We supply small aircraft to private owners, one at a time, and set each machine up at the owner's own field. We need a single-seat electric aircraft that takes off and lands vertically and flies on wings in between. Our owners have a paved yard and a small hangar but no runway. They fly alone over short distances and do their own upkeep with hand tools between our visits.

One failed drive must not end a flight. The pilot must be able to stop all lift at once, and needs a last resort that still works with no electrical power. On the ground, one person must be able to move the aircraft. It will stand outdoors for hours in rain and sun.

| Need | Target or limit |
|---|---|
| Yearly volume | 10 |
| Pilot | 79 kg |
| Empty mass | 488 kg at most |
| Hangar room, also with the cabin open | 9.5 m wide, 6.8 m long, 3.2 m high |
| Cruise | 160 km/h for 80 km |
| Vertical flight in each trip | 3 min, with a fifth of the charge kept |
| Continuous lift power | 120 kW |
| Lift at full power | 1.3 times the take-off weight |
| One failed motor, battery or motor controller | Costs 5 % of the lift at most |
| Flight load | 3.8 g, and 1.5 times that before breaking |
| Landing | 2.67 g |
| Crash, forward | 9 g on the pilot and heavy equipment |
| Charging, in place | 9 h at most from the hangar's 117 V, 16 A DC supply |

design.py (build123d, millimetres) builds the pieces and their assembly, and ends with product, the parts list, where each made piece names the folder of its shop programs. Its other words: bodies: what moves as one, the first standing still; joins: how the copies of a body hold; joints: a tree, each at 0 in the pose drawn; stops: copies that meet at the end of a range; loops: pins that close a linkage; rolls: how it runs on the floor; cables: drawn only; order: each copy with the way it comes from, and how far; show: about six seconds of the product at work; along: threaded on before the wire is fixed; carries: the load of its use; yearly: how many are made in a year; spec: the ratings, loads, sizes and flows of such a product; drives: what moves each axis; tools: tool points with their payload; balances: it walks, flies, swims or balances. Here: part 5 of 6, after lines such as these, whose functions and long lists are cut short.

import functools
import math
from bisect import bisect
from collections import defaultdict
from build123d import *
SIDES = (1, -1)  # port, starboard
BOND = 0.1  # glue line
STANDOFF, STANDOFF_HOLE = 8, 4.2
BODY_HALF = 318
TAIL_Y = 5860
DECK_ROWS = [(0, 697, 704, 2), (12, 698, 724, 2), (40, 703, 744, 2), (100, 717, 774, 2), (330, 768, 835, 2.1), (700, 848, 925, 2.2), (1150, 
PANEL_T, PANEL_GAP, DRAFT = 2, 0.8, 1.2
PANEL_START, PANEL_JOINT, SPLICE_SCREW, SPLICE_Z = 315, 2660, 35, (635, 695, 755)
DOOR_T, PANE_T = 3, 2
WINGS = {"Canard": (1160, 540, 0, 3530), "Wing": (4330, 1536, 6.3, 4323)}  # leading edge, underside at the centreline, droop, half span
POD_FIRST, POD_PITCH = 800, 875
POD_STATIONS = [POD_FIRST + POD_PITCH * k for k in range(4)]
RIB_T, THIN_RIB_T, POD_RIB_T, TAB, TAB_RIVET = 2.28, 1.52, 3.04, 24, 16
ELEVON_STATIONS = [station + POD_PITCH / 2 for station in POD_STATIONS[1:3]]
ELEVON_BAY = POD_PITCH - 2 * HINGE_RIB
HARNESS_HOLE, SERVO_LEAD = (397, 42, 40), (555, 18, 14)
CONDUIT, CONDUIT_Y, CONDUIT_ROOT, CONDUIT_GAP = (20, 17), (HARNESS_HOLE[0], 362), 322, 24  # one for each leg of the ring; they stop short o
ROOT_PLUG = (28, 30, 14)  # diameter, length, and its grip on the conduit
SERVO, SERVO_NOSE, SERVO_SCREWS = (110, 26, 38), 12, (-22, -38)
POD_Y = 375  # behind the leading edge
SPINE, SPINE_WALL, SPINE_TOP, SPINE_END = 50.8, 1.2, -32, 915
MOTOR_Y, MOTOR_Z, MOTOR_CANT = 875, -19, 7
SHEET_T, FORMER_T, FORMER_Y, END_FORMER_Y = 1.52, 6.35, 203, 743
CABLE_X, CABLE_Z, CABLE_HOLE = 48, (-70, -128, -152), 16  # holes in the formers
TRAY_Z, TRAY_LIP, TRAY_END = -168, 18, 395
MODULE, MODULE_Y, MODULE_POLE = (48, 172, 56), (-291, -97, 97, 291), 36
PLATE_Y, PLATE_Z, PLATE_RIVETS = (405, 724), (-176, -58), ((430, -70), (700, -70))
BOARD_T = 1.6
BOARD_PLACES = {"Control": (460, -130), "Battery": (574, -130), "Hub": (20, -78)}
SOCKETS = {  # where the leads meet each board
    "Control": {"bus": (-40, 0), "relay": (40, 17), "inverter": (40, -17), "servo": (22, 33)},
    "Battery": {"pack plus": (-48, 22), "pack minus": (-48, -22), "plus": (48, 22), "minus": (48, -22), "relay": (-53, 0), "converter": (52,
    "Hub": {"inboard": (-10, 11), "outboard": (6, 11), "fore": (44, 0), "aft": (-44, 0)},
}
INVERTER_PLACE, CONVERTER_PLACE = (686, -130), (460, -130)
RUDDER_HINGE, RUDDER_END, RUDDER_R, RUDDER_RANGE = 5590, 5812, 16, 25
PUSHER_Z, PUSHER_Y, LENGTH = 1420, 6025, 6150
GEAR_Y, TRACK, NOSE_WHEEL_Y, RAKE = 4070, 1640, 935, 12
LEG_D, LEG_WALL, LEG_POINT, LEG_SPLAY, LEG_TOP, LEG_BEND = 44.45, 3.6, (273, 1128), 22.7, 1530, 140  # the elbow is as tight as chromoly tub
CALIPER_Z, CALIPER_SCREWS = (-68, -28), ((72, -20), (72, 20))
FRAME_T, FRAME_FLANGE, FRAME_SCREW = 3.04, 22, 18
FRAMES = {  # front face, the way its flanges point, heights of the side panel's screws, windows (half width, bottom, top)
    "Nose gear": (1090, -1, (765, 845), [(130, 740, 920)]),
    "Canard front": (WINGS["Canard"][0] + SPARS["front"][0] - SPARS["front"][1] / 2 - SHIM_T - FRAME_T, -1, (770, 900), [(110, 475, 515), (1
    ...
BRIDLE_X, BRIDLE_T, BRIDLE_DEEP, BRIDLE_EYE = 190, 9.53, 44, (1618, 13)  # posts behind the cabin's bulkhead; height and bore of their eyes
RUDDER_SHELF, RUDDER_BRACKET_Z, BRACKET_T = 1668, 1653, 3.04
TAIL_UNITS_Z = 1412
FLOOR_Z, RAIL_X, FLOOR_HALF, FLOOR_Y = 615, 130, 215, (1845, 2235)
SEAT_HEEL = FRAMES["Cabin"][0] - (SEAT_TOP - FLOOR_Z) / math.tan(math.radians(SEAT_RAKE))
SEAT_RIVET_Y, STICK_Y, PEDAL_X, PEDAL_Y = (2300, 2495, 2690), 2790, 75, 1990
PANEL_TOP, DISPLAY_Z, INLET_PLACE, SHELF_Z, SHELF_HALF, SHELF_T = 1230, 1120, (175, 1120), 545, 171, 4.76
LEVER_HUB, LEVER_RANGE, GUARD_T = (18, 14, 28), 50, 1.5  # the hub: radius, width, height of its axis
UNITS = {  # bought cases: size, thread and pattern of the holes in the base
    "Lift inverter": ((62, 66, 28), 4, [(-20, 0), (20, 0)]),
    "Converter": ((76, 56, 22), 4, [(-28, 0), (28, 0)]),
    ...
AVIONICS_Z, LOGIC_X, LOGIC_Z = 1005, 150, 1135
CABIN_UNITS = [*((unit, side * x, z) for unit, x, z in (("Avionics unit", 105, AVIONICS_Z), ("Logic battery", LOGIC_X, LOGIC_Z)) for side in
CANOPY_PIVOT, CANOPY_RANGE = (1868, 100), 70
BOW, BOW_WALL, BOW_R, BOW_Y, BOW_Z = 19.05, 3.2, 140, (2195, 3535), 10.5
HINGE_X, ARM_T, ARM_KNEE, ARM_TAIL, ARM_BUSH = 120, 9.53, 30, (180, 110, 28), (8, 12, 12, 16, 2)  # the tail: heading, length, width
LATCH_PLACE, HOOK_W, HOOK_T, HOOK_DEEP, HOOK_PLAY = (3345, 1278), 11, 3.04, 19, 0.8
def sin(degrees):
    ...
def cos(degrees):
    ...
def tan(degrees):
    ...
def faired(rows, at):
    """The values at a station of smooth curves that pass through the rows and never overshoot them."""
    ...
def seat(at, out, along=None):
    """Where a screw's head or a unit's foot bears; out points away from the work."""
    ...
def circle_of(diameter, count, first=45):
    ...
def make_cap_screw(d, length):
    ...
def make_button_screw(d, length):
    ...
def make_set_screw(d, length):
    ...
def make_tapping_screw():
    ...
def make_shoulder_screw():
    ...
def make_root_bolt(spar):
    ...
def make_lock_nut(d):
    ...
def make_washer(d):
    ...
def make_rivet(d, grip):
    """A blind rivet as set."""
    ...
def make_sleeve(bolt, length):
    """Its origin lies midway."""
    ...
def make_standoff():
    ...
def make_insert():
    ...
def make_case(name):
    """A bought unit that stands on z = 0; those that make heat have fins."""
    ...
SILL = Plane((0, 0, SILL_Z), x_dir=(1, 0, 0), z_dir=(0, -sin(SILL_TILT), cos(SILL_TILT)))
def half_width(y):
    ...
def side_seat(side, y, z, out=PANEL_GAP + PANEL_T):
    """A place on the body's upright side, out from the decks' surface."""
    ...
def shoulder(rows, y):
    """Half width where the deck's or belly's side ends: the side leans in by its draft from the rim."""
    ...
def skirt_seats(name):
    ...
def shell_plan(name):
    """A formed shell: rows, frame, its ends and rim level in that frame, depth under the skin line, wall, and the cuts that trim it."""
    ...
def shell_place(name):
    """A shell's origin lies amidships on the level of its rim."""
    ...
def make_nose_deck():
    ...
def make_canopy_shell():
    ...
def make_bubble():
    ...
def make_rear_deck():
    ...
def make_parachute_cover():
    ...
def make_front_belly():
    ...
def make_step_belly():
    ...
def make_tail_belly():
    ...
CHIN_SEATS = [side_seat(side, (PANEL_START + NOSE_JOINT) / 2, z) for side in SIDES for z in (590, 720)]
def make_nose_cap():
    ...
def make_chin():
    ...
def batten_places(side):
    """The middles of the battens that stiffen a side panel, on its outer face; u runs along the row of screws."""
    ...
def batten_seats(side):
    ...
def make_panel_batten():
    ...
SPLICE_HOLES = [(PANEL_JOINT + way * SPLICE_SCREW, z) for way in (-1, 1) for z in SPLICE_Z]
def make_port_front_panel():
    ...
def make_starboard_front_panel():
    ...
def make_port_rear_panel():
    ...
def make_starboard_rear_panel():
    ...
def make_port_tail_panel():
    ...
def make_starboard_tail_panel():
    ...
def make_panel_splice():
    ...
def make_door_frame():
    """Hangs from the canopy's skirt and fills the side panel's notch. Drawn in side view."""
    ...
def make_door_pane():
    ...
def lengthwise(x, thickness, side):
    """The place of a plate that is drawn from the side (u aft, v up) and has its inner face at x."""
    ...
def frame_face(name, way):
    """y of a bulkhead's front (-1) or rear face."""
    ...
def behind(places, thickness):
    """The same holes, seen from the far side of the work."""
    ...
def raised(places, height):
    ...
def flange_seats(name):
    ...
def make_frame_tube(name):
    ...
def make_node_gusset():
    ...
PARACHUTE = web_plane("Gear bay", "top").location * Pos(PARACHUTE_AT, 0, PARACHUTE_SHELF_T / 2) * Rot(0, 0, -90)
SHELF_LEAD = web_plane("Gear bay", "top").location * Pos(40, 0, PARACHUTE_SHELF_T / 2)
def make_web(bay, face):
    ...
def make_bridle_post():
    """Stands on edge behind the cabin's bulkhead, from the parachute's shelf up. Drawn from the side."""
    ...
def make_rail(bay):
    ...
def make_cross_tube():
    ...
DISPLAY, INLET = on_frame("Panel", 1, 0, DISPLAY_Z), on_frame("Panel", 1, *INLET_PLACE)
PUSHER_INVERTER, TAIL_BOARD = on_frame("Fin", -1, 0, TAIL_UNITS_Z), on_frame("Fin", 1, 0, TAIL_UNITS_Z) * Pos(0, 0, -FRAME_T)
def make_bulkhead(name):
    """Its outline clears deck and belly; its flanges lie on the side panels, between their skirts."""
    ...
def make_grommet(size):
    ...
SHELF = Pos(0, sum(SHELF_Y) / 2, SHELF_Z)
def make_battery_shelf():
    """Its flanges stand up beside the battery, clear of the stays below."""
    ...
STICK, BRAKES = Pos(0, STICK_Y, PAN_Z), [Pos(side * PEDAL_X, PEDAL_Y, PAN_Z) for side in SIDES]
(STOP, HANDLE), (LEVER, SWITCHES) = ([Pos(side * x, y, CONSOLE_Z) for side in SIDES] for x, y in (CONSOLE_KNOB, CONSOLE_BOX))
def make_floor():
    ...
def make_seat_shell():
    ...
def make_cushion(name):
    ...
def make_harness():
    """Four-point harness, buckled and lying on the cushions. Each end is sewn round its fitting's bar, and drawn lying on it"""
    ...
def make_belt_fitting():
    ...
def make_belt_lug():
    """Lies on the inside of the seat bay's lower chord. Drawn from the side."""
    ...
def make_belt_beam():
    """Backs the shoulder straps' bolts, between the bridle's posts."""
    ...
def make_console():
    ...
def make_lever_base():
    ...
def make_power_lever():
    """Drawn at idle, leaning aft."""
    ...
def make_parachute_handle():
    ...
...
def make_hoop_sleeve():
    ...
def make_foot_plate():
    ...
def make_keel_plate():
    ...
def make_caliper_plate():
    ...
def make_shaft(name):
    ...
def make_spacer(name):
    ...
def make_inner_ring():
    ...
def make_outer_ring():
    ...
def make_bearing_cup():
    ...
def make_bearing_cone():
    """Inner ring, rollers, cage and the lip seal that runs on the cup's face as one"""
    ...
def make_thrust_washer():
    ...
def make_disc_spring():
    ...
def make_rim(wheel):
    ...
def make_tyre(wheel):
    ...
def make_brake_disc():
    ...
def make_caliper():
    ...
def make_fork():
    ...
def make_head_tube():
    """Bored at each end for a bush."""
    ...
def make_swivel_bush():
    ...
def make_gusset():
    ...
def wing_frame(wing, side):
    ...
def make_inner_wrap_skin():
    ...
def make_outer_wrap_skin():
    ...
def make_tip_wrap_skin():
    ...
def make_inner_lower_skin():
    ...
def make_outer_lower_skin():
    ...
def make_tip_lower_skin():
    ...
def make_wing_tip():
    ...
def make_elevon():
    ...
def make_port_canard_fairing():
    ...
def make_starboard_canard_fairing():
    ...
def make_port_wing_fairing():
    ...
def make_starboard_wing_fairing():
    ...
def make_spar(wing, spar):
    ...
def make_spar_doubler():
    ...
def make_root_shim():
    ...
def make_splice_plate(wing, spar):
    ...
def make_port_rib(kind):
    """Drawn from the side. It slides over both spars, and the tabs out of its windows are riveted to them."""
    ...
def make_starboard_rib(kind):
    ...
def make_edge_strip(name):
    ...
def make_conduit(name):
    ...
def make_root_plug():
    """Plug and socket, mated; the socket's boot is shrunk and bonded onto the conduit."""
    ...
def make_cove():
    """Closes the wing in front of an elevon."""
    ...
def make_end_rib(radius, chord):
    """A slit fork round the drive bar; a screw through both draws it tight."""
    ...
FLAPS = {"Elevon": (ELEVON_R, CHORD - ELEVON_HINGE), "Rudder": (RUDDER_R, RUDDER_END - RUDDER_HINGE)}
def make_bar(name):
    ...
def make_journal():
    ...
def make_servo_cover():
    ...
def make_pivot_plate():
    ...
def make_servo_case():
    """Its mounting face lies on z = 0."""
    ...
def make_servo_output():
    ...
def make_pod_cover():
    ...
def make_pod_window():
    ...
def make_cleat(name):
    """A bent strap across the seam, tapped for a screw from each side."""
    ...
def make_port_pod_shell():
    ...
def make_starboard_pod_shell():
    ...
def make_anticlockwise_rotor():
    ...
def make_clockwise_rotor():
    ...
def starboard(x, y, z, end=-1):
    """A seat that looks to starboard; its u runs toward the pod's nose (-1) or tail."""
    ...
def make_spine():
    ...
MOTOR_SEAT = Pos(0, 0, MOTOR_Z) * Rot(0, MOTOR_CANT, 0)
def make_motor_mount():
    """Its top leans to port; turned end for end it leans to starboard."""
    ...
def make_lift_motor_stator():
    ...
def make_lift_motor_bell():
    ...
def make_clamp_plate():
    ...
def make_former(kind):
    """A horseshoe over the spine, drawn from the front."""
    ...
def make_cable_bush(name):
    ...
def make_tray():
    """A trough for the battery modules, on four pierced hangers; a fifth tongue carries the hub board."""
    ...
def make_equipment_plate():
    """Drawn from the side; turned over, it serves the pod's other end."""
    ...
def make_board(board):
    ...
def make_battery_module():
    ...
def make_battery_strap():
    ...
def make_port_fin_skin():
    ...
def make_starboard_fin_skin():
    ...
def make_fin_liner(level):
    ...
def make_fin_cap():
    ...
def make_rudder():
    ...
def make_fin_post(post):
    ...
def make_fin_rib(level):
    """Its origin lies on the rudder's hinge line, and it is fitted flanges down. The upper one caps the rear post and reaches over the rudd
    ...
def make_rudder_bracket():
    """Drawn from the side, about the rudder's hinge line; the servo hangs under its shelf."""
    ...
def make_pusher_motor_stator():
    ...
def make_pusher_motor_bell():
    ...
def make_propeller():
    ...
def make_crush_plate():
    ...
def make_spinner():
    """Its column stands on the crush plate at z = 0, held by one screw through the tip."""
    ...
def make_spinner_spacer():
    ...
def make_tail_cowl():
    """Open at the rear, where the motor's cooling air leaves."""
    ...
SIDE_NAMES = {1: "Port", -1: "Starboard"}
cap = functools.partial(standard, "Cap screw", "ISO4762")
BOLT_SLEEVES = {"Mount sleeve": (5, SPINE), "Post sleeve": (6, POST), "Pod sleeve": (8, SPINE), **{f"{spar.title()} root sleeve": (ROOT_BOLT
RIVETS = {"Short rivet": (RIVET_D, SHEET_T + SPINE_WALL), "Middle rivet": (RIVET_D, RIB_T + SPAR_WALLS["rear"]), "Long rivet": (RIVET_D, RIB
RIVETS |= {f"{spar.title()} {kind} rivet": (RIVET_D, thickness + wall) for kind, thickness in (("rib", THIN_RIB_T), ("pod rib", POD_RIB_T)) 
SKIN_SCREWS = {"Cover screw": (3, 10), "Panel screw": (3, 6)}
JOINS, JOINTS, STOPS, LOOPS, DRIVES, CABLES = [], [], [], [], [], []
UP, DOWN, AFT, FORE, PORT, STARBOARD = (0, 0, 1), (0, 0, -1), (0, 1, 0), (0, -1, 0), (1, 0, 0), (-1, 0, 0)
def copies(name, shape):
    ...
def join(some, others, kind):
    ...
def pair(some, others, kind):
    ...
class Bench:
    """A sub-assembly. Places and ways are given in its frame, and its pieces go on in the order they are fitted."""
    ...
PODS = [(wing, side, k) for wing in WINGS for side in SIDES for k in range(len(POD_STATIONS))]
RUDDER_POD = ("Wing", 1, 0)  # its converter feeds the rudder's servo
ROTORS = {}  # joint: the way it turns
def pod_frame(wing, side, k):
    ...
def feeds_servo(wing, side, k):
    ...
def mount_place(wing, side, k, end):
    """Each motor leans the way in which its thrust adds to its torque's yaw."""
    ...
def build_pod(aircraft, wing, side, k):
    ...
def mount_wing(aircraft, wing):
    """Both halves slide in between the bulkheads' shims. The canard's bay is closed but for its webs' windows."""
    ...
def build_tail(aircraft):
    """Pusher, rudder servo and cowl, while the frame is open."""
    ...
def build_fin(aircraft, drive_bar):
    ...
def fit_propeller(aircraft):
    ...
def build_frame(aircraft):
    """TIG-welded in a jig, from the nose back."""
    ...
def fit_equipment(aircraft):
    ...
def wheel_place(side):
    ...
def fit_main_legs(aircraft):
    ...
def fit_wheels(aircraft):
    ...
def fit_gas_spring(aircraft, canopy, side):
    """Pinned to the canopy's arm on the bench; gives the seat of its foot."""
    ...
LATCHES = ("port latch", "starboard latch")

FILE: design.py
def build_canopy(aircraft):
    canopy = Bench(body="canopy")
    aircraft.hinge("canopy", seat(PIVOT, PORT), range=[0, CANOPY_RANGE], after=dict.fromkeys(LATCHES, 90), holds_by=["Gas spring tube-1", "Gas spring rod-1"])  # the springs lift it to its stop, and only the hooks keep it shut
    bow = canopy.fit("Canopy bow", [SILL.location * Pos(0, BOW_Y[0], BOW_Z)])
    arms = canopy.fit("Hinge arm", [lengthwise(ARM_X, ARM_T, side) * ARM for side in SIDES], -SILL.y_dir)
    join(arms, bow, "weld")  # TIG
    pair(canopy.push("Hinge bush", [seat((side * ARM_X, PIVOT.Y, PIVOT.Z), (-side, 0, 0)) for side in SIDES]), arms, "press")
    glazing = Bench(body="canopy")
    shell = glazing.fit("Canopy shell", [shell_place("Canopy shell")])
    join(glazing.fit("Bubble", [shell_place("Bubble")], DOWN, 450) + bow, shell, "glue")
    canopy.mount("glazing", glazing, UP, 100)
    for side, name in zip(SIDES, LATCHES):
        out = (side, 0, 0)
        door = canopy.fit("Door frame", [lengthwise(DOOR_X, DOOR_T, side)], out)
        join(canopy.fit("Door pane", [lengthwise(DOOR_X - PANE_T - BOND, PANE_T, side)], (-side, 0, 0)) + shell, door, "glue")
        place = seat((side * (DOOR_X + DOOR_T), *LATCH_PLACE), out, AFT)
        unit = canopy.unit("Latch body", "Latch knob", place, name)
        canopy.push("Latch nut", behind([place], DOOR_T))
        canopy.fit("Latch hook", [lengthwise(DOOR_X + DOOR_T - HOOK_DEEP - HOOK_T, HOOK_T, side) * Pos(*LATCH_PLACE)], (-side, 0, 0), body=name)
        canopy.push(cap(5, 10), behind([place], HOOK_DEEP + HOOK_T), body=name)
        canopy.hinge(name, seat(place.position, STARBOARD), range=[0, 90], holds_by=unit)
    feet = [fit_gas_spring(aircraft, canopy, side) for side in SIDES]
    aircraft.push("Strut spacer", feet)
    aircraft.mount("canopy", canopy, FORE, 21, (UP, 700))
    aircraft.push("Shoulder screw", feet)
    stops = aircraft.push(cap(6, 8), [seat((side * HINGE_X, STOP_SCREW.X, STOP_SCREW.Y), (side, 0, 0)) for side in SIDES])
    aircraft.push("Shoulder screw", [seat((side * HINGE_X, PIVOT.Y, PIVOT.Z), (side, 0, 0)) for side in SIDES])
    STOPS.extend([{"joint": "canopy", "at": 0, "between": [*bow, "Canopy rest-1"]}, {"joint": "canopy", "at": CANOPY_RANGE, "between": [arms[0], stops[0]]}])


def skirt_depth(rows, at):
    """How far the deck's or belly's surface lies inside the body's upright side."""
    edge, middle, full = faired(rows, at.Y)
    rise = (at.Z - edge) / (middle - edge)
    return half_width(at.Y) - (shoulder(rows, at.Y) * (1 - rise**full) ** (1 / full) if rise > 0 else shoulder(rows, at.Y) + abs(at.Z - edge) * tan(DRAFT))

def fit_inserts(bench, shell, seats, depth):
    """Heat-set into the skirt, just under its surface."""
    join(bench.push("Insert", [place * Pos(0, 0, -PANEL_T - PANEL_GAP - depth(place.position) - BOND) for place in seats]), shell, "press")  # knurled, and melted in


def fit_shell(aircraft, name, travel=350, **more):
    """A deck or belly: its skirts slip behind the side panels, whose screws go into its inserts."""
    bench, rows = Bench(), shell_plan(name)[0]
    shell = bench.fit(name, [shell_place(name)])
    fit_inserts(bench, shell, skirt_seats(name), functools.partial(skirt_depth, rows))
    aircraft.mount(name.lower(), bench, UP if rows is DECK_ROWS else DOWN, travel, **more)
    aircraft.push("Cover screw", skirt_seats(name))
    return shell


def fit_nose(aircraft):
    nose = Bench()
    chin = nose.fit("Chin")
    fit_inserts(nose, chin, CHIN_SEATS, lambda at: half_width(at.Y) - shoulder(DECK_ROWS, at.Y))
    join(nose.fit("Nose cap"), chin, "glue")
    aircraft.mount("nose", nose, UP, 300)
    aircraft.push("Cover screw", CHIN_SEATS)


def fit_panels(aircraft, side):
    out, seats, panels = (side, 0, 0), [side_seat(side, y, z) for y, z in SPLICE_HOLES], []
    for end, way in (("front", -1), ("rear", 1)):
        bench = Bench()
        own = lambda places: [place for place in places if (place.position.Y - PANEL_JOINT) * way > 0]
        panels += bench.fit(f"{SIDE_NAMES[side]} {end} panel")
        bench.fit("Panel batten", raised(own(batten_places(side)), -PANEL_T - FRAME_T), (-side, 0, 0))
        bench.push("Panel screw", own(batten_seats(side)))
        if end == "front":
            bench.fit("Panel splice", [lengthwise(BODY_HALF + PANEL_GAP - FRAME_T, FRAME_T, side)], (-side, 0, 0))
            bench.push("Panel screw", own(seats))
        aircraft.mount(f"{SIDE_NAMES[side].lower()} {end} panel", bench, out, 100)
    aircraft.fit(f"{SIDE_NAMES[side]} tail panel", way=out)
    aircraft.push("Panel screw", own(seats))
    return panels[0]


def build_aircraft():
    aircraft = Bench()
    build_frame(aircraft)
    fit_equipment(aircraft)
    fit_main_legs(aircraft)
    rudder_bar = build_tail(aircraft)
    build_canopy(aircraft)
    panels = [fit_panels(aircraft, side) for side in SIDES]
    aircraft.push("Panel screw", [place for name in FRAMES for place in flange_seats(name)])
    pair(mount_wing(aircraft, "Canard"), panels, "glue")  # the fairings are taped to the body, and slide outboard to free it
    aircraft.case("Centre battery", SHELF, SHELF_T, 570)  # it hides the canard's front root bolts
    fairings = mount_wing(aircraft, "Wing")
    outboard = {fairing: [80 * v for v in Bench(wing_frame("Wing", side)).way((side, 0, 0))] for fairing, side in zip(fairings, SIDES)}
    deck = fit_shell(aircraft, "Rear deck", aside=outboard)
    join(fairings, deck, "glue")
    join(aircraft.fit("Parachute cover", [shell_place("Parachute cover")]), deck, "glue")  # on a bead of soft sealant, which the rocket peels off
    build_fin(aircraft, rudder_bar)
    for belly in ("Tail belly", "Step belly", "Front belly"):
        fit_shell(aircraft, belly)
    fit_wheels(aircraft)
    fit_nose(aircraft)
    fit_shell(aircraft, "Nose deck", 34.5, then=(SILL.z_dir, 350))
    for pod in PODS:
        build_pod(aircraft, *pod)
    fit_propeller(aircraft)
    return aircraft.steps


ORDER = build_aircraft()


# ---------------------------------------------------------------- cables and hoses

RED, BLACK, ORANGE, GREY = "red rubber", "black rubber", "orange rubber", "grey rubber"
AIRFRAME = Bench()


def cable(diameter, finish, *routes):
    CABLES.append({"d": diameter, "finish": finish, "through": sum(routes, [])})


def back(route):
    return [[body, at, [-v + 0 for v in way]] for body, at, way in route[::-1]]


def socket(board, name, end=-1):
    """Where a lead meets a board of the pod."""
    y, z = BOARD_PLACES[board]
    return (starboard(SPINE / 2 + STANDOFF + BOARD_T, y if board == "Hub" else end * y, z, end) * Pos(*SOCKETS[board][name])).position


def leave(at, x, way):
    """From a socket that looks to starboard, out to x and round into the given way."""
    return [(at, STARBOARD), (Vector(-x, at.Y, at.Z) + Vector(way).normalized() * (x + at.X), way)]


def wire_pod(wing, side, k):
    route = Bench(pod_frame(wing, side, k)).route
    width, height, _ = UNITS["Lift inverter"][0]
    for end in SIDES:
        out, home = (0, end, 0), (0, -end, 0)
        poles = [Vector(-MODULE[0] / 2, end * (y + way * MODULE_POLE), CABLE_Z[1]) for y in MODULE_Y[2:] for way in (-1, 1)]
        former = lambda rise: ((-CABLE_X - 2, end * FORMER_Y, CABLE_Z[1] + rise), out)
        arrive = lambda board, name, x: back(route(*leave(socket(board, name, end), x, home)))
        inverter = lambda x, z: route(((-x, end * (INVERTER_PLACE[0] - width / 2), z), out))
        cable(5, RED, route(*leave(poles[1], CABLE_X - 3, out)), back(route(*leave(poles[2], CABLE_X - 3, home))))
        cable(5, RED, route(*leave(poles[3], 55, out)), arrive("Battery", "pack plus", 58))
        cable(5, BLACK, route(*leave(poles[0], CABLE_X + 2, (0, end, -0.1)), former(-2.8)), arrive("Battery", "pack minus", 53))
        for pole, finish in (("plus", RED), ("minus", BLACK)):
            cable(5, finish, route((socket("Battery", pole, end), STARBOARD)), inverter(52, socket("Battery", pole, end).Z))
        cable(4, GREY, route(*leave(socket("Hub", "aft" if end > 0 else "fore"), 51, out), former(2.8)), arrive("Control", "bus", 50))
        cable(3, GREY, route(*leave(socket("Control", "inverter", end), 62, out)), inverter(50, INVERTER_PLACE[1]))
        near, far = socket("Control", "relay", end), socket("Battery", "relay", end)
        cable(3, GREY, route(*leave(near, (far - near).length / 2 - near.X, far - near), (far, PORT)))
        terminal = mount_place(wing, side, k, end) * MOTOR_SEAT
        base = min(tuple((terminal * Pos(way * 41, way * end * 14)).position) for way in SIDES)
        cable(11, BLACK, route(((-45, end * INVERTER_PLACE[0], INVERTER_PLACE[1] + height / 2), UP), ((-CABLE_X, end * (END_FORMER_Y - 14), CABLE_Z[0]), out), ((-44, end * (MOTOR_Y - 60), CABLE_Z[0]), out), (base, UP)))  # three phases and the Hall lead
        charge, (_, length, drop) = socket("Battery", "charge", end), UNITS["Charge socket"][0]
        keel = [((0, end * y, TRAY_Z - drop / 2), home) for y in (TRAY_END, length / 2)]
        cable(5, ORANGE, route(*leave(charge, 53, DOWN), ((-52, charge.Y - end * 30, PLATE_Z[0] - 12), home), *keel))
    if feeds_servo(wing, side, k):
        (y, z), (width, height, _) = CONVERTER_PLACE, UNITS["Converter"][0]
        for board, name, along in (("Battery", "converter", 20), ("Control", "servo", -20)):
            at = socket(board, name, 1)
            cable(3, GREY, route(*leave(at, 46, DOWN), ((-46, at.Y, PLATE_Z[0] - 6), DOWN), ((-30, (at.Y + y + along) / 2, PLATE_Z[0] - 30), (32, y + along - at.Y, 0)), ((-14, y + along, z - height / 2), UP)))


def servo_lead(wing, side, k):
    """From a pod's converter up into the wing."""
    (y, z), height, lead = CONVERTER_PLACE, UNITS["Converter"][0][1], SERVO_LEAD[0] - POD_Y if k else HARNESS_HOLE[0] - POD_Y
    points = [((-14, y - UNITS["Converter"][0][0] / 2, z + height / 2 - 6), FORE), ((10, y - 62, -96), PORT), ((CABLE_X, y - 110, CABLE_Z[0]), FORE), ((CABLE_X, lead + 16, CABLE_Z[0]), FORE), ((CABLE_X, lead, CABLE_Z[0] + 16), UP), ((18, lead, -18), STARBOARD), ((0, lead, 0), UP)]
    return Bench(pod_frame(wing, side, k)).route(*points)


def hub_lead(wing, side, k, name, way, conduit=CONDUIT_Y[0]):
    """From a hub over the spine into the wing, and into a conduit along the span (1 outboard)."""
    at = socket("Hub", name)
    points = [*leave(at, 55, UP), ((-32, at.Y, -18), PORT), ((-20, at.Y, -18), PORT), ((0, at.Y, 2), UP), ((side * way * CONDUIT_GAP, conduit - POD_Y, HARNESS_HOLE[1]), (side * way, 0, 0))]
    return Bench(pod_frame(wing, side, k)).route(*points)


DUCT_SAGS = [(2130, 494, 0), (2780, 522, 0.1), (SEAT_HEEL + 30, FLOOR_Z - 22, 0.4), (3800, 1040, 1)]  # y, z and slope between the slots: under the braces and the seat, over the belly's step


def ducts(x, first, last="Cabin"):
    """Aft through the slots low in the bulkheads."""
    slots = [(y, windows[0][1] + 20, 0) for y, _, _, windows in FRAMES.values()]
    return AIRFRAME.route(*(((x, y, z), (0, 1, slope)) for y, z, slope in sorted(slots + DUCT_SAGS) if FRAMES[first][0] <= y <= FRAMES[last][0]))


AVIONICS_Y = frame_face("Cabin", 1)


def under_avionics(x):
    return AIRFRAME.route(((x, AVIONICS_Y + 45, FRAMES["Cabin"][3][0][1] + 68), UP), ((x, AVIONICS_Y + 45, AVIONICS_Z - UNITS["Avionics unit"][0][1] / 2), UP))


def behind_avionics(x):
    return AIRFRAME.route(((x, AVIONICS_Y + UNITS["Avionics unit"][0][2], AVIONICS_Z + 40), AFT), ((x, 3830, 1075), (0, 1, 0.7)))


def wire_wing(wing, side):
    route, (y, z, _) = Bench(wing_frame(wing, side)).route, HARNESS_HOLE
    out, last = (side, 0, 0), len(POD_STATIONS) - 1
    for k in range(last):
        cable(6, BLACK, hub_lead(wing, side, k, "outboard", 1), back(hub_lead(wing, side, k + 1, "inboard", -1)))
    for k, station in zip((1, 2), ELEVON_STATIONS):
        cable(4, GREY, servo_lead(wing, side, k), route(((side * (POD_STATIONS[k] + SERVO_LEAD[1]), *SERVO_LEAD[:2]), out), ((side * (station - ELEVON_BAY / 2 - RIB_T - SERVO[2]), *SERVO_LEAD[:2]), out)))

    def trunk(x, v, conduit):
        """From the avionics to a plug at the wing's root."""
        ends = route(*(((side * u, v, z), out) for u in (150, 215)), ((side * (CONDUIT_ROOT - ROOT_PLUG[1]), conduit, z), out))
        level = ends[0][1]
        if wing == "Canard":
            return back(ducts(x, "Canard rear") + under_avionics(x)) + AIRFRAME.route(((x, level[1], level[2] - 35), UP), ((x + side * 35, *level[1:]), out)) + ends
        return behind_avionics(x) + ducts(x, "Main gear", "Wing front") + AIRFRAME.route(((x, level[1], 1460), UP)) + ends

    for x, v, conduit, k, name in zip((side * 60, -side * 50), (y + 8, y - 4 - 4 * side), CONDUIT_Y, (0, last), ("inboard", "outboard")):
        cable(6, BLACK, trunk(x, v, conduit))
        cable(6, BLACK, route(((side * CONDUIT_ROOT, conduit, z), out)), back(hub_lead(wing, side, k, name, -1, conduit)))


def from_centre_battery(x):
    """Down between the canard's spars."""
    return AIRFRAME.route(((x, SHELF.position.Y + UNITS["Centre battery"][0][1] / 2, SHELF_Z + 195), AFT), ((x, 1536, 640), DOWN), ((x, 1536, 560), DOWN), ((x, 1601, 495), AFT))


def from_console(start, y, x):
    """Down beside the seat's pan, and across under it toward x."""
    side = math.copysign(1, start.X)
    inward = (-side, 0, 0)
    return AIRFRAME.route((start, DOWN), ((side * 238, y, 634), DOWN), ((side * 205, y, 601), inward), ((side * 150, y, 576), inward), ((x + side * 25, y, 576), inward))


def on_unit(unit, x, z):
    """A lead that leaves the back of a unit behind the cabin's bulkhead."""
    return AIRFRAME.route(((x, AVIONICS_Y + UNITS[unit][0][2], z), AFT))


def wire_cockpit():
    route, y = AIRFRAME.route, FRAMES["Panel"][0] - 22
    drop = lambda x: route(((x, y, 1000), DOWN), ((x, y, 570), DOWN))
    cable(4, GREY, route((DISPLAY.position, FORE), ((15, y, DISPLAY_Z - 6), (1, 0, -0.6))), drop(205), route(((129, y - 23, 520), STARBOARD)), ducts(84, "Panel"), under_avionics(84))
    cable(7, ORANGE, route((INLET.position, FORE)), drop(215), route(((100, 2130, 497), (-1, -1, 0)), ((41, 2000, 495), FORE)), back(from_centre_battery(41) + ducts(41, "Canard rear", "Canard rear")))
    stop, handle = (STOP * Pos(0, 0, GUARD_T - 47)).position, (HANDLE * Pos(0, 0, -30)).position
    for side in SIDES:  # each control has a lead to each flight computer
        step = Vector(0, 3 * side, 0)
        for start, v, x in ((stop, 2912, 92), (LEVER.position, 2896, 67), (SWITCHES.position, 2880, 99)):
            cable(4, GREY, from_console(start + step, v + step.Y, side * x), ducts(side * x, "Seat"), under_avionics(side * x))
        cable(4, GREY, route((STICK.position + Vector(3 * side, 0, 0), DOWN), ((side * 20, STICK_Y + 30, FLOOR_Z - 45), (side * 0.5, 1, -0.4))), ducts(side * 74, "Seat"), under_avionics(side * 74))
    cable(4, GREY, from_console(handle + Vector(0, 8, 17), 2924, -25), back(from_console(stop + Vector(0, 8, 0), 2924, 25)))  # the handle's contacts
    shelf = lambda x: route(((SHELF_LEAD * Pos(0, -x)).position, Plane(SHELF_LEAD).z_dir))
    rocket = PARACHUTE * seat((0, -UNITS["Parachute"][0][1] / 2, 70), AFT)
    cable(5, RED, from_console(handle, 2866, -41), ducts(-41, "Seat"), under_avionics(-41)[:1], route(((-20, 3640, 1020), UP)), shelf(-2.5), route((rocket.position, Plane(rocket).z_dir)))  # the pull cable
    telemetry = CABIN_UNITS[-1][2] - UNITS["Telemetry unit"][0][1] / 2
    cable(4, GREY, on_unit("Avionics unit", 22, AVIONICS_Z + 55), route(((12, 3610, LOGIC_Z), UP)), shelf(2.5), route(((2.5, AVIONICS_Y + 33, telemetry), UP)))
    cable(5, ORANGE, from_centre_battery(-34), ducts(-34, "Canard rear"), under_avionics(-34)[:1], route(((-10, 3620, 1020), UP)), back(on_unit("Logic converter", -10, LOGIC_Z)))
    cable(4, GREY, on_unit("Avionics unit", 20, AVIONICS_Z), route(((0, 3595, AVIONICS_Z), STARBOARD)), back(on_unit("Avionics unit", -20, AVIONICS_Z)))  # isolated Ethernet
    for side in SIDES:
        out = (side, 0, 0)
        cable(6, BLACK, on_unit("Logic battery", side * LOGIC_X, LOGIC_Z), route(((side * LOGIC_X, 3630, 1090), DOWN)), back(on_unit("Avionics unit", side * LOGIC_X, AVIONICS_Z + 40)))
        cable(5, BLACK, on_unit("Logic converter", side * 48, LOGIC_Z), route(((side * 48, 3595, LOGIC_Z), AFT), ((side * 76, 3622, LOGIC_Z), out)), back(on_unit("Logic battery", side * 104, LOGIC_Z)))
        pack = (PARACHUTE * Pos(side * 130, -115, UNITS["Parachute"][0][2])).position
        eye = [((side * x, AVIONICS_Y + BRIDLE_DEEP / 2, BRIDLE_EYE[0]), out) for x in (BRIDLE_X - 8, BRIDLE_X + BRIDLE_T + 5)]
        cable(10, "yellow fabric", route((pack, (0, -1, 1)), *eye))  # the aramid bridle; the shackle in each eye is left out


def wire_body():
    route, fin = AIRFRAME.route, frame_face("Fin", 1)
    depth, low = UNITS["Pusher inverter"][0][2], TAIL_UNITS_Z - UNITS["Pusher inverter"][0][1] / 2
    for x in (9.5, -9.5):
        cable(17, ORANGE, from_centre_battery(x), ducts(x, "Canard rear", "Wing rear"), route(((x, FRAMES["Fin"][0] - depth, TAIL_UNITS_Z + 48), AFT)))
    for x, z in circle_of(26, 3, 90):
        cable(10, ORANGE, route(((x, FRAMES["Fin"][0] - 50, low), DOWN), ((x, FRAMES["Fin"][0] - 16, low - 34), AFT), ((x, TAIL_Y - 30, PUSHER_Z + z), AFT), ((x, TAIL_Y, PUSHER_Z + z), AFT)))
    cable(4, GREY, route(((-24, FRAMES["Fin"][0] - 50, low), DOWN)), ducts(-24, "Fin", "Fin"), route(((0, TAIL_Y - 30, PUSHER_Z - 15), AFT), ((0, TAIL_Y, PUSHER_Z - 15), AFT)))  # the resolver

    def tail_socket(name, way):
        at = (TAIL_BOARD * Pos(*SOCKETS["Control"][name], STANDOFF + BOARD_T)).position
        return route((at, AFT), (at + Vector(0, 22, 22 * way), (0, 0, way)))

    for x, bow in ((36, []), (-42, route(((-20, fin + 70, 1365), PORT)))):  # rail, CAN pair and stop line from each flight computer
        cable(6, BLACK, behind_avionics(x), ducts(x, "Main gear", "Fin"), bow, back(tail_socket("bus", -1)))
    cable(3, GREY, tail_socket("inverter", -1), back(ducts(-36, "Fin", "Fin")), route(((-36, FRAMES["Fin"][0] - 30, low), UP)))
    servo = lambda y: route(((0, RUDDER_HINGE + y, RUDDER_SHELF - BRACKET_T - SERVO[2]), UP))
    cable(3, GREY, tail_socket("servo", 1), servo(50))
    inboard = lambda *stations: Bench(wing_frame("Wing", 1)).route(*(((x, HARNESS_HOLE[0], HARNESS_HOLE[1] + 5.5), STARBOARD) for x in stations))
    cable(4, GREY, servo_lead(*RUDDER_POD), inboard(POD_FIRST - CONDUIT_GAP, CONDUIT_ROOT))
    root = inboard(CONDUIT_ROOT - ROOT_PLUG[1], 150)
    cable(4, GREY, root, route(((24, root[1][1][1], 1440), DOWN)), ducts(24, "Wing rear", "Fin"), route(((24, fin + 110, 1440), UP)), servo(80))
    cable(4, GREY, from_centre_battery(34), ducts(34, "Canard rear"), under_avionics(34))  # the contactor's control
    for side in SIDES:
        cylinder = route(((side * PEDAL_X, PEDAL_Y - UNITS["Brake cylinder"][0][1] / 2, FLOOR_Z + 40), FORE), ((side * PEDAL_X, PEDAL_Y - 100, FLOOR_Z), DOWN), ((side * 50, PEDAL_Y, 555), AFT))
        y, caliper = GEAR_Y - LEG_D / 2 - 4, (wheel_place(side) * Pos(72, side * 33, CALIPER_Z[0] + 8)).position
        down = (side * sin(LEG_SPLAY), 0, -cos(LEG_SPLAY))
        leg = [((side * 24, 3800, 1040), (0, 1, 1)), ((side * 165, y - 35, 1240), (side, 0.2, 0)), *(((side * leg_x(z), y, z), down) for z in (1140, 380))]
        cable(5, BLACK, cylinder, ducts(side * 24, "Panel"), route(*leg, ((side * 700, GEAR_Y + 10, 310), (side, 1, -0.2)), (caliper, (side * 0.6, 0.3, -1))))


for pod in PODS:
    wire_pod(*pod)
for wing in WINGS:
    for side in SIDES:
        wire_wing(wing, side)
wire_body()
wire_cockpit()


if __name__ == "__main__":
    assembly = Compound(children=[
        *copies("Nose gear bulkhead", make_bulkhead("Nose gear")),  # Nose gear bulkhead
        *copies("Battery bay lower tube", make_frame_tube("Battery bay lower tube")),  # Battery bay lower tube
        *copies("Battery bay upper tube", make_frame_tube("Battery bay upper tube")),  # Battery bay upper tube
        *copies("Battery bay diagonal", make_frame_tube("Battery bay diagonal")),  # Battery bay diagonal
        *copies("Battery bay lower stay", make_frame_tube("Battery bay lower stay")),  # Battery bay lower stay
        *copies("Battery shelf", make_battery_shelf()),  # Battery shelf
        *copies("Canard front bulkhead", make_bulkhead("Canard front")),  # Canard front bulkhead
        *copies("Canard bay lower tube", make_frame_tube("Canard bay lower tube")),  # Canard bay lower tube
        *copies("Canard bay upper tube", make_frame_tube("Canard bay upper tube")),  # Canard bay upper tube
        *copies("Canard rear bulkhead", make_bulkhead("Canard rear")),  # Canard rear bulkhead
        *copies("Foot bay lower tube", make_frame_tube("Foot bay lower tube")),  # Foot bay lower tube
        *copies("Foot bay upper tube", make_frame_tube("Foot bay upper tube")),  # Foot bay upper tube
        *copies("Foot bay diagonal", make_frame_tube("Foot bay diagonal")),  # Foot bay diagonal
        *copies("Foot bay upper stay", make_frame_tube("Foot bay upper stay")),  # Foot bay upper stay
        *copies("Foot bay rail", make_rail("Foot bay")),  # Foot bay rail
        *copies("Panel bulkhead", make_bulkhead("Panel")),  # Panel bulkhead
        *copies("Door bay lower tube", make_frame_tube("Door bay lower tube")),  # Door bay lower tube
        *copies("Door bay upper tube", make_frame_tube("Door bay upper tube")),  # Door bay upper tube
        *copies("Door bay rail", make_rail("Door bay")),  # Door bay rail
        *copies("Seat bulkhead", make_bulkhead("Seat")),  # Seat bulkhead
        *copies("Seat bay lower tube", make_frame_tube("Seat bay lower tube")),  # Seat bay lower tube
        *copies("Seat bay upper tube", make_frame_tube("Seat bay upper tube")),  # Seat bay upper tube
        *copies("Cabin bulkhead", make_bulkhead("Cabin")),  # Cabin bulkhead
        *copies("Gear bay lower tube", make_frame_tube("Gear bay lower tube")),  # Gear bay lower tube
        *copies("Gear bay upper tube", make_frame_tube("Gear bay upper tube")),  # Gear bay upper tube
        *copies("Gear bay diagonal", make_frame_tube("Gear bay diagonal")),  # Gear bay diagonal
        *copies("Main gear bulkhead", make_bulkhead("Main gear")),  # Main gear bulkhead
        *copies("Root bay lower tube", make_frame_tube("Root bay lower tube")),  # Root bay lower tube
        *copies("Root bay upper tube", make_frame_tube("Root bay upper tube")),  # Root bay upper tube
        *copies("Root bay diagonal", make_frame_tube("Root bay diagonal")),  # Root bay diagonal
        *copies("Root bay lower stay", make_frame_tube("Root bay lower stay")),  # Root bay lower stay
        *copies("Root bay upper stay", make_frame_tube("Root bay upper stay")),  # Root bay upper stay
        *copies("Wing front bulkhead", make_bulkhead("Wing front")),  # Wing front bulkhead
        *copies("Wing bay lower tube", make_frame_tube("Wing bay lower tube")),  # Wing bay lower tube
        *copies("Wing bay upper tube", make_frame_tube("Wing bay upper tube")),  # Wing bay upper tube
        *copies("Wing rear bulkhead", make_bulkhead("Wing rear")),  # Wing rear bulkhead
        *copies("Boom lower tube", make_frame_tube("Boom lower tube")),  # Boom lower tube
        *copies("Boom upper tube", make_frame_tube("Boom upper tube")),  # Boom upper tube
        *copies("Boom diagonal", make_frame_tube("Boom diagonal")),  # Boom diagonal
        *copies("Fin bulkhead", make_bulkhead("Fin")),  # Fin bulkhead
        *copies("Tail bay lower tube", make_frame_tube("Tail bay lower tube")),  # Tail bay lower tube
        *copies("Tail bay upper tube", make_frame_tube("Tail bay upper tube")),  # Tail bay upper tube
        *copies("Tail bulkhead", make_bulkhead("Tail")),  # Tail bulkhead
        *copies("Foot bay bottom brace", make_frame_tube("Foot bay bottom brace")),  # Foot bay bottom brace
        *copies("Door bay bottom brace", make_frame_tube("Door bay bottom brace")),  # Door bay bottom brace
        *copies("Gear bay bottom brace", make_frame_tube("Gear bay bottom brace")),  # Gear bay bottom brace
        *copies("Gear bay upper stay", make_frame_tube("Gear bay upper stay")),  # Gear bay upper stay
        *copies("Root bay bottom brace", make_frame_tube("Root bay bottom brace")),  # Root bay bottom brace
        *copies("Root bay top brace", make_frame_tube("Root bay top brace")),  # Root bay top brace
        *copies("Boom top brace", make_frame_tube("Boom top brace")),  # Boom top brace
        *copies("Canard bay side web", make_web("Canard bay", "side")),  # Canard bay side web
        *copies("Canard bay bottom web", make_web("Canard bay", "bottom")),  # Canard bay bottom web
        *copies("Canard bay top web", make_web("Canard bay", "top")),  # Canard bay top web
        *copies("Door bay side web", make_web("Door bay", "side")),  # Door bay side web
        *copies("Seat bay side web", make_web("Seat bay", "side")),  # Seat bay side web
        *copies("Seat bay bottom web", make_web("Seat bay", "bottom")),  # Seat bay bottom web
        *copies("Gear bay top web", make_web("Gear bay", "top")),  # Gear bay top web
        *copies("Wing bay side web", make_web("Wing bay", "side")),  # Wing bay side web
        *copies("Wing bay cheek web", make_web("Wing bay", "cheek")),  # Wing bay cheek web
        *copies("Wing bay top web", make_web("Wing bay", "top")),  # Wing bay top web
        *copies("Tail bay side web", make_web("Tail bay", "side")),  # Tail bay side web
        *copies("Node gusset", make_node_gusset()),  # Node gusset
        *copies("Belt beam", make_belt_beam()),  # Belt beam
        *copies("Bridle post", make_bridle_post()),  # Bridle post
        *copies("Belt lug", make_belt_lug()),  # Belt lug
        *copies("Console", make_console()),  # Console
        *copies("Hinge lug", make_hinge_lug()),  # Hinge lug
        *copies("Strut pad", make_strut_pad()),  # Strut pad
        *copies("Canopy rest", make_canopy_rest()),  # Canopy rest
        *copies("Cap screw M8x8", make_cap_screw(8, 8)),  # Cap screw M8x8
        *copies("Cross tube", make_cross_tube()),  # Cross tube
        *copies("Post sleeve", make_sleeve(*BOLT_SLEEVES["Post sleeve"])),  # Post sleeve
        *copies("Keel plate", make_keel_plate()),  # Keel plate
        *copies("Leg pad", make_leg_pad()),  # Leg pad
        *copies("Stay plate", make_stay_plate()),  # Stay plate
        *copies("Gusset", make_gusset()),  # Gusset
        *copies("Head tube", make_head_tube()),  # Head tube
        *copies("Swivel bush", make_swivel_bush()),  # Swivel bush
        *copies("Standoff", make_standoff()),  # Standoff
        *copies("Control board", make_board("Control")),  # Control board
        *copies("Button screw M3x6", make_button_screw(3, 6)),  # Button screw M3x6
        *copies("Wide grommet", make_grommet("Wide")),  # Wide grommet
        *copies("Middle grommet", make_grommet("Middle")),  # Middle grommet
        *copies("Narrow grommet", make_grommet("Narrow")),  # Narrow grommet
        *copies("Centre battery", make_case("Centre battery")),  # Centre battery
        *copies("Button screw M6x12", make_button_screw(6, 12)),  # Button screw M6x12
        *copies("Avionics unit", make_case("Avionics unit")),  # Avionics unit
        *copies("Button screw M4x8", make_button_screw(4, 8)),  # Button screw M4x8
        *copies("Parachute", make_case("Parachute")),  # Parachute
        *copies("Telemetry unit", make_case("Telemetry unit")),  # Telemetry unit
        *copies("Logic battery", make_case("Logic battery")),  # Logic battery
        *copies("Pusher inverter", make_case("Pusher inverter")),  # Pusher inverter
        *copies("Floor", make_floor()),  # Floor
        *copies("Brake cylinder", make_brake_cylinder()),  # Brake cylinder
        *copies("Brake pedal", make_brake_pedal()),  # Brake pedal
        *copies("Middle rivet", make_rivet(*RIVETS["Middle rivet"])),  # Middle rivet
        *copies("Seat shell", make_seat_shell()),  # Seat shell
        *copies("Stick base", make_stick_base()),  # Stick base
        *copies("Stick", make_stick()),  # Stick
        *copies("Back cushion", make_cushion("Back cushion")),  # Back cushion
        *copies("Seat cushion", make_cushion("Seat cushion")),  # Seat cushion
        *copies("Harness", make_harness()),  # Harness
        *copies("Cap screw M6x40", make_cap_screw(6, 40)),  # Cap screw M6x40
        *copies("Lock nut M6", make_lock_nut(6)),  # Lock nut M6
        *copies("Cap screw M6x16", make_cap_screw(6, 16)),  # Cap screw M6x16
        *copies("Headrest", make_cushion("Headrest")),  # Headrest
        *copies("Display", make_case("Display")),  # Display
        *copies("Stop button body", make_stop_button_body()),  # Stop button body
        *copies("Stop button head", make_stop_button_head()),  # Stop button head
        *copies("Stop button nut", make_stop_button_nut()),  # Stop button nut
        *copies("Logic converter", make_case("Logic converter")),  # Logic converter
        *copies("Charge socket", make_case("Charge socket")),  # Charge socket
        *copies("Switch box", make_case("Switch box")),  # Switch box
        *copies("Belt fitting", make_belt_fitting()),  # Belt fitting
        *copies("Stop guard", make_stop_guard()),  # Stop guard
        *copies("Parachute handle", make_parachute_handle()),  # Parachute handle
        *copies("Lever base", make_lever_base()),  # Lever base
        *copies("Power lever", make_power_lever()),  # Power lever
        *copies("Handle nut", make_stop_button_nut()),  # Handle nut
        *copies("Main leg", make_main_leg()),  # Main leg
        *copies("Foot plate", make_foot_plate()),  # Foot plate
        *copies("Caliper plate", make_caliper_plate()),  # Caliper plate
        *copies("Stub axle", make_shaft("Stub axle")),  # Stub axle
        *copies("Saddle", make_saddle()),  # Saddle
        *copies("Cap screw M8x70", make_cap_screw(8, 70)),  # Cap screw M8x70
        *copies("Cap screw M8x80", make_cap_screw(8, 80)),  # Cap screw M8x80
        *copies("Lock nut M8", make_lock_nut(8)),  # Lock nut M8
        *copies("Pusher motor stator", make_pusher_motor_stator()),  # Pusher motor stator
        *copies("Pusher motor bell", make_pusher_motor_bell()),  # Pusher motor bell
        *copies("Cap screw M8x12", make_cap_screw(8, 12)),  # Cap screw M8x12
        *copies("Tail cowl", make_tail_cowl()),  # Tail cowl
        *copies("Tapping screw", make_tapping_screw()),  # Tapping screw
        *copies("Rudder bracket", make_rudder_bracket()),  # Rudder bracket
        *copies("Servo case", make_servo_case()),  # Servo case
        *copies("Servo output", make_servo_output()),  # Servo output
        *copies("Button screw M3x8", make_button_screw(3, 8)),  # Button screw M3x8
        *copies("Canopy bow", make_canopy_bow()),  # Canopy bow
        *copies("Hinge arm", make_hinge_arm()),  # Hinge arm
        *copies("Hinge bush", make_hinge_bush()),  # Hinge bush
        *copies("Canopy shell", make_canopy_shell()),  # Canopy shell
        *copies("Bubble", make_bubble()),  # Bubble
        *copies("Door frame", make_door_frame()),  # Door frame
        *copies("Door pane", make_door_pane()),  # Door pane
        *copies("Latch body", make_latch_body()),  # Latch body
        *copies("Latch knob", make_latch_knob()),  # Latch knob
        *copies("Latch nut", make_latch_nut()),  # Latch nut
        *copies("Latch hook", make_latch_hook()),  # Latch hook
        *copies("Cap screw M5x10", make_cap_screw(5, 10)),  # Cap screw M5x10
        *copies("Strut spacer", make_strut_spacer()),  # Strut spacer
        *copies("Gas spring rod", make_gas_spring_rod()),  # Gas spring rod
        *copies("Gas spring tube", make_gas_spring_tube()),  # Gas spring tube
        *copies("Shoulder screw", make_shoulder_screw()),  # Shoulder screw
        *copies("Cap screw M6x8", make_cap_screw(6, 8)),  # Cap screw M6x8
        *copies("Port front panel", make_port_front_panel()),  # Port front panel
        *copies("Panel splice", make_panel_splice()),  # Panel splice
        *copies("Panel screw", make_button_screw(*SKIN_SCREWS["Panel screw"])),  # Panel screw
        *copies("Port rear panel", make_port_rear_panel()),  # Port rear panel
        *copies("Port tail panel", make_port_tail_panel()),  # Port tail panel
        *copies("Starboard front panel", make_starboard_front_panel()),  # Starboard front panel
        *copies("Starboard rear panel", make_starboard_rear_panel()),  # Starboard rear panel
        *copies("Starboard tail panel", make_starboard_tail_panel()),  # Starboard tail panel
        *copies("Canard front spar", make_spar("Canard", "front")),  # Canard front spar
        *copies("Canard rear spar", make_spar("Canard", "rear")),  # Canard rear spar
        *copies("Port rib", make_port_rib("rib")),  # Port rib
        *copies("Starboard pod rib", make_starboard_rib("pod rib")),  # Starboard pod rib
        *copies("Port pod rib", make_port_rib("pod rib")),  # Port pod rib
        *copies("Port short rib", make_port_rib("short rib")),  # Port short rib
        *copies("Front root sleeve", make_sleeve(*BOLT_SLEEVES["Front root sleeve"])),  # Front root sleeve
        *copies("Long rivet", make_rivet(*RIVETS["Long rivet"])),  # Long rivet
        *copies("Rear root sleeve", make_sleeve(*BOLT_SLEEVES["Rear root sleeve"])),  # Rear root sleeve
        *copies("Pivot plate", make_pivot_plate()),  # Pivot plate
        *copies("Journal", make_journal()),  # Journal
        *copies("Short bar", make_bar("Short bar")),  # Short bar
        *copies("Long bar", make_bar("Long bar")),  # Long bar
        *copies("Inner wrap skin", make_inner_wrap_skin()),  # Inner wrap skin
        *copies("Outer wrap skin", make_outer_wrap_skin()),  # Outer wrap skin
        *copies("Cove", make_cove()),  # Cove

        *copies("Inner lower skin", make_inner_lower_skin()),  # Inner lower skin
        *copies("Outer lower skin", make_outer_lower_skin()),  # Outer lower skin
        *copies("Servo cover", make_servo_cover()),  # Servo cover
        *copies("Wing tip", make_wing_tip()),  # Wing tip
        *copies("Elevon", make_elevon()),  # Elevon
        *copies("Elevon end rib", make_end_rib(*FLAPS["Elevon"])),  # Elevon end rib
        *copies("Port canard fairing", make_port_canard_fairing()),  # Port canard fairing
        *copies("Starboard rib", make_starboard_rib("rib")),  # Starboard rib
        *copies("Starboard short rib", make_starboard_rib("short rib")),  # Starboard short rib
        *copies("Starboard canard fairing", make_starboard_canard_fairing()),  # Starboard canard fairing
        *copies("Canard front splice plate", make_splice_plate("Canard", "front")),  # Canard front splice plate
        *copies("Lock nut M10", make_lock_nut(10)),  # Lock nut M10
        *copies("Canard rear splice plate", make_splice_plate("Canard", "rear")),  # Canard rear splice plate
        *copies("Wing front spar", make_spar("Wing", "front")),  # Wing front spar
        *copies("Wing rear spar", make_spar("Wing", "rear")),  # Wing rear spar
        *copies("Tip wrap skin", make_tip_wrap_skin()),  # Tip wrap skin
        *copies("Tip lower skin", make_tip_lower_skin()),  # Tip lower skin
        *copies("Port wing fairing", make_port_wing_fairing()),  # Port wing fairing
        *copies("Starboard wing fairing", make_starboard_wing_fairing()),  # Starboard wing fairing
        *copies("Wing front splice plate", make_splice_plate("Wing", "front")),  # Wing front splice plate
        *copies("Wing rear splice plate", make_splice_plate("Wing", "rear")),  # Wing rear splice plate
        *copies("Spar doubler", make_spar_doubler()),  # Spar doubler
        *copies("Root shim", make_root_shim()),  # Root shim
        *copies("Root plug", make_root_plug()),  # Root plug
        *copies("Port skin rib", make_port_rib("skin rib")),  # Port skin rib
        *copies("Starboard skin rib", make_starboard_rib("skin rib")),  # Starboard skin rib
        *copies("Front rib rivet", make_rivet(*RIVETS["Front rib rivet"])),  # Front rib rivet
        *copies("Rear rib rivet", make_rivet(*RIVETS["Rear rib rivet"])),  # Rear rib rivet
        *copies("Front pod rib rivet", make_rivet(*RIVETS["Front pod rib rivet"])),  # Front pod rib rivet
        *copies("Rear pod rib rivet", make_rivet(*RIVETS["Rear pod rib rivet"])),  # Rear pod rib rivet
        *copies("Front root bolt", make_root_bolt("front")),  # Front root bolt
        *copies("Rear root bolt", make_root_bolt("rear")),  # Rear root bolt
        *copies("Washer M10", make_washer(10)),  # Washer M10
        *copies("Set screw M4x5", make_set_screw(4, 5)),  # Set screw M4x5
        *copies("Cap screw M4x20", make_cap_screw(4, 20)),  # Cap screw M4x20
        *copies("Root conduit", make_conduit("Root")),  # Root conduit
        *copies("Bay conduit", make_conduit("Bay")),  # Bay conduit
        *copies("Return conduit", make_conduit("Return")),  # Return conduit
        *copies("Inner edge strip", make_edge_strip("Inner")),  # Inner edge strip
        *copies("Middle edge strip", make_edge_strip("Middle")),  # Middle edge strip
        *copies("Canard edge strip", make_edge_strip("Canard")),  # Canard edge strip
        *copies("Wing edge strip", make_edge_strip("Wing")),  # Wing edge strip
        *copies("Web grommet", make_cable_bush("Web grommet")),  # Web grommet
        *copies("Skin grommet", make_cable_bush("Skin grommet")),  # Skin grommet
        *copies("Lead grommet", make_cable_bush("Lead grommet")),  # Lead grommet
        *copies("Rib grommet", make_cable_bush("Rib grommet")),  # Rib grommet
        *copies("Shelf grommet", make_cable_bush("Shelf grommet")),  # Shelf grommet
        *copies("Rear deck", make_rear_deck()),  # Rear deck
        *copies("Parachute cover", make_parachute_cover()),  # Parachute cover
        *copies("Panel batten", make_panel_batten()),  # Panel batten
        *copies("Insert", make_insert()),  # Insert
        *copies("Cover screw", make_button_screw(*SKIN_SCREWS["Cover screw"])),  # Cover screw
        *copies("Front fin post", make_fin_post("Front")),  # Front fin post
        *copies("Rear fin post", make_fin_post("Rear")),  # Rear fin post
        *copies("Lower fin rib", make_fin_rib("Lower")),  # Lower fin rib
        *copies("Middle fin rib", make_fin_rib("Middle")),  # Middle fin rib
        *copies("Upper fin rib", make_fin_rib("Upper")),  # Upper fin rib
        *copies("Port fin skin", make_port_fin_skin()),  # Port fin skin
        *copies("Starboard fin skin", make_starboard_fin_skin()),  # Starboard fin skin
        *copies("Fin cap", make_fin_cap()),  # Fin cap
        *copies("Lower fin liner", make_fin_liner("Lower")),  # Lower fin liner
        *copies("Middle fin liner", make_fin_liner("Middle")),  # Middle fin liner
        *copies("Upper fin liner", make_fin_liner("Upper")),  # Upper fin liner
        *copies("Large washer", make_washer(6)),  # Large washer
        *copies("Rudder", make_rudder()),  # Rudder
        *copies("Rudder end rib", make_end_rib(*FLAPS["Rudder"])),  # Rudder end rib
        *copies("Tail belly", make_tail_belly()),  # Tail belly
        *copies("Step belly", make_step_belly()),  # Step belly
        *copies("Front belly", make_front_belly()),  # Front belly
        *copies("Gear hoop", make_gear_hoop()),  # Gear hoop
        *copies("Hoop sleeve", make_hoop_sleeve()),  # Hoop sleeve
        *copies("Cap screw M8x50", make_cap_screw(8, 50)),  # Cap screw M8x50
        *copies("Main rim", make_rim("Main")),  # Main rim
        *copies("Main tyre", make_tyre("Main")),  # Main tyre
        *copies("Outer ring", make_outer_ring()),  # Outer ring
        *copies("Inner ring", make_inner_ring()),  # Inner ring
        *copies("Hub spacer", make_spacer("Hub spacer")),  # Hub spacer
        *copies("Main hub spacer", make_spacer("Main hub spacer")),  # Main hub spacer
        *copies("Bearing cup", make_bearing_cup()),  # Bearing cup
        *copies("Bearing cone", make_bearing_cone()),  # Bearing cone
        *copies("Thrust washer", make_thrust_washer()),  # Thrust washer
        *copies("Disc spring", make_disc_spring()),  # Disc spring
        *copies("Brake disc", make_brake_disc()),  # Brake disc
        *copies("Caliper", make_caliper()),  # Caliper
        *copies("Button screw M6x16", make_button_screw(6, 16)),  # Button screw M6x16
        *copies("Cap screw M8x20", make_cap_screw(8, 20)),  # Cap screw M8x20
        *copies("Washer M16", make_washer(16)),  # Washer M16
        *copies("Lock nut M16", make_lock_nut(16)),  # Lock nut M16
        *copies("Fork", make_fork()),  # Fork
        *copies("Nose leg", make_shaft("Nose leg")),  # Nose leg
        *copies("Nose rim", make_rim("Nose")),  # Nose rim
        *copies("Nose tyre", make_tyre("Nose")),  # Nose tyre
        *copies("Fork spacer", make_spacer("Fork spacer")),  # Fork spacer
        *copies("Nose axle", make_shaft("Nose axle")),  # Nose axle
        *copies("Lock nut M20", make_lock_nut(20)),  # Lock nut M20
        *copies("Chin", make_chin()),  # Chin
        *copies("Nose cap", make_nose_cap()),  # Nose cap
        *copies("Nose deck", make_nose_deck()),  # Nose deck
        *copies("Spine", make_spine()),  # Spine
        *copies("Tray", make_tray()),  # Tray
        *copies("Mount sleeve", make_sleeve(*BOLT_SLEEVES["Mount sleeve"])),  # Mount sleeve
        *copies("Pod sleeve", make_sleeve(*BOLT_SLEEVES["Pod sleeve"])),  # Pod sleeve
        *copies("Hub board", make_board("Hub")),  # Hub board
        *copies("Battery module", make_battery_module()),  # Battery module
        *copies("Battery strap", make_battery_strap()),  # Battery strap
        *copies("Equipment plate", make_equipment_plate()),  # Equipment plate
        *copies("Battery board", make_board("Battery")),  # Battery board
        *copies("Lift inverter", make_case("Lift inverter")),  # Lift inverter
        *copies("Motor mount", make_motor_mount()),  # Motor mount
        *copies("Lift motor stator", make_lift_motor_stator()),  # Lift motor stator
        *copies("Lift motor bell", make_lift_motor_bell()),  # Lift motor bell
        *copies("Short rivet", make_rivet(*RIVETS["Short rivet"])),  # Short rivet
        *copies("Cap screw M5x65", make_cap_screw(5, 65)),  # Cap screw M5x65
        *copies("Lock nut M5", make_lock_nut(5)),  # Lock nut M5
        *copies("Mid former", make_former("Mid")),  # Mid former
        *copies("End former", make_former("End")),  # End former
        *copies("Former rivet", make_rivet(*RIVETS["Former rivet"])),  # Former rivet
        *copies("Cable bush", make_cable_bush("Cable bush")),  # Cable bush
        *copies("Port pod shell", make_port_pod_shell()),  # Port pod shell
        *copies("Starboard pod shell", make_starboard_pod_shell()),  # Starboard pod shell
        *copies("Pod cover", make_pod_cover()),  # Pod cover
        *copies("Pod window", make_pod_window()),  # Pod window
        *copies("Nose cleat", make_cleat("Nose")),  # Nose cleat
        *copies("Tail cleat", make_cleat("Tail")),  # Tail cleat
        *copies("Clockwise rotor", make_clockwise_rotor()),  # Clockwise rotor
        *copies("Clamp plate", make_clamp_plate()),  # Clamp plate
        *copies("Cap screw M4x25", make_cap_screw(4, 25)),  # Cap screw M4x25
        *copies("Anticlockwise rotor", make_anticlockwise_rotor()),  # Anticlockwise rotor
        *copies("Converter", make_case("Converter")),  # Converter
        *copies("Propeller", make_propeller()),  # Propeller
        *copies("Crush plate", make_crush_plate()),  # Crush plate
        *copies("Cap screw M8x60", make_cap_screw(8, 60)),  # Cap screw M8x60
        *copies("Spinner", make_spinner()),  # Spinner
        *copies("Spinner spacer", make_spinner_spacer()),  # Spinner spacer
    ])


def spin(turns):
    return {rotor: hand * 360 * turns for rotor, hand in ROTORS.items()}
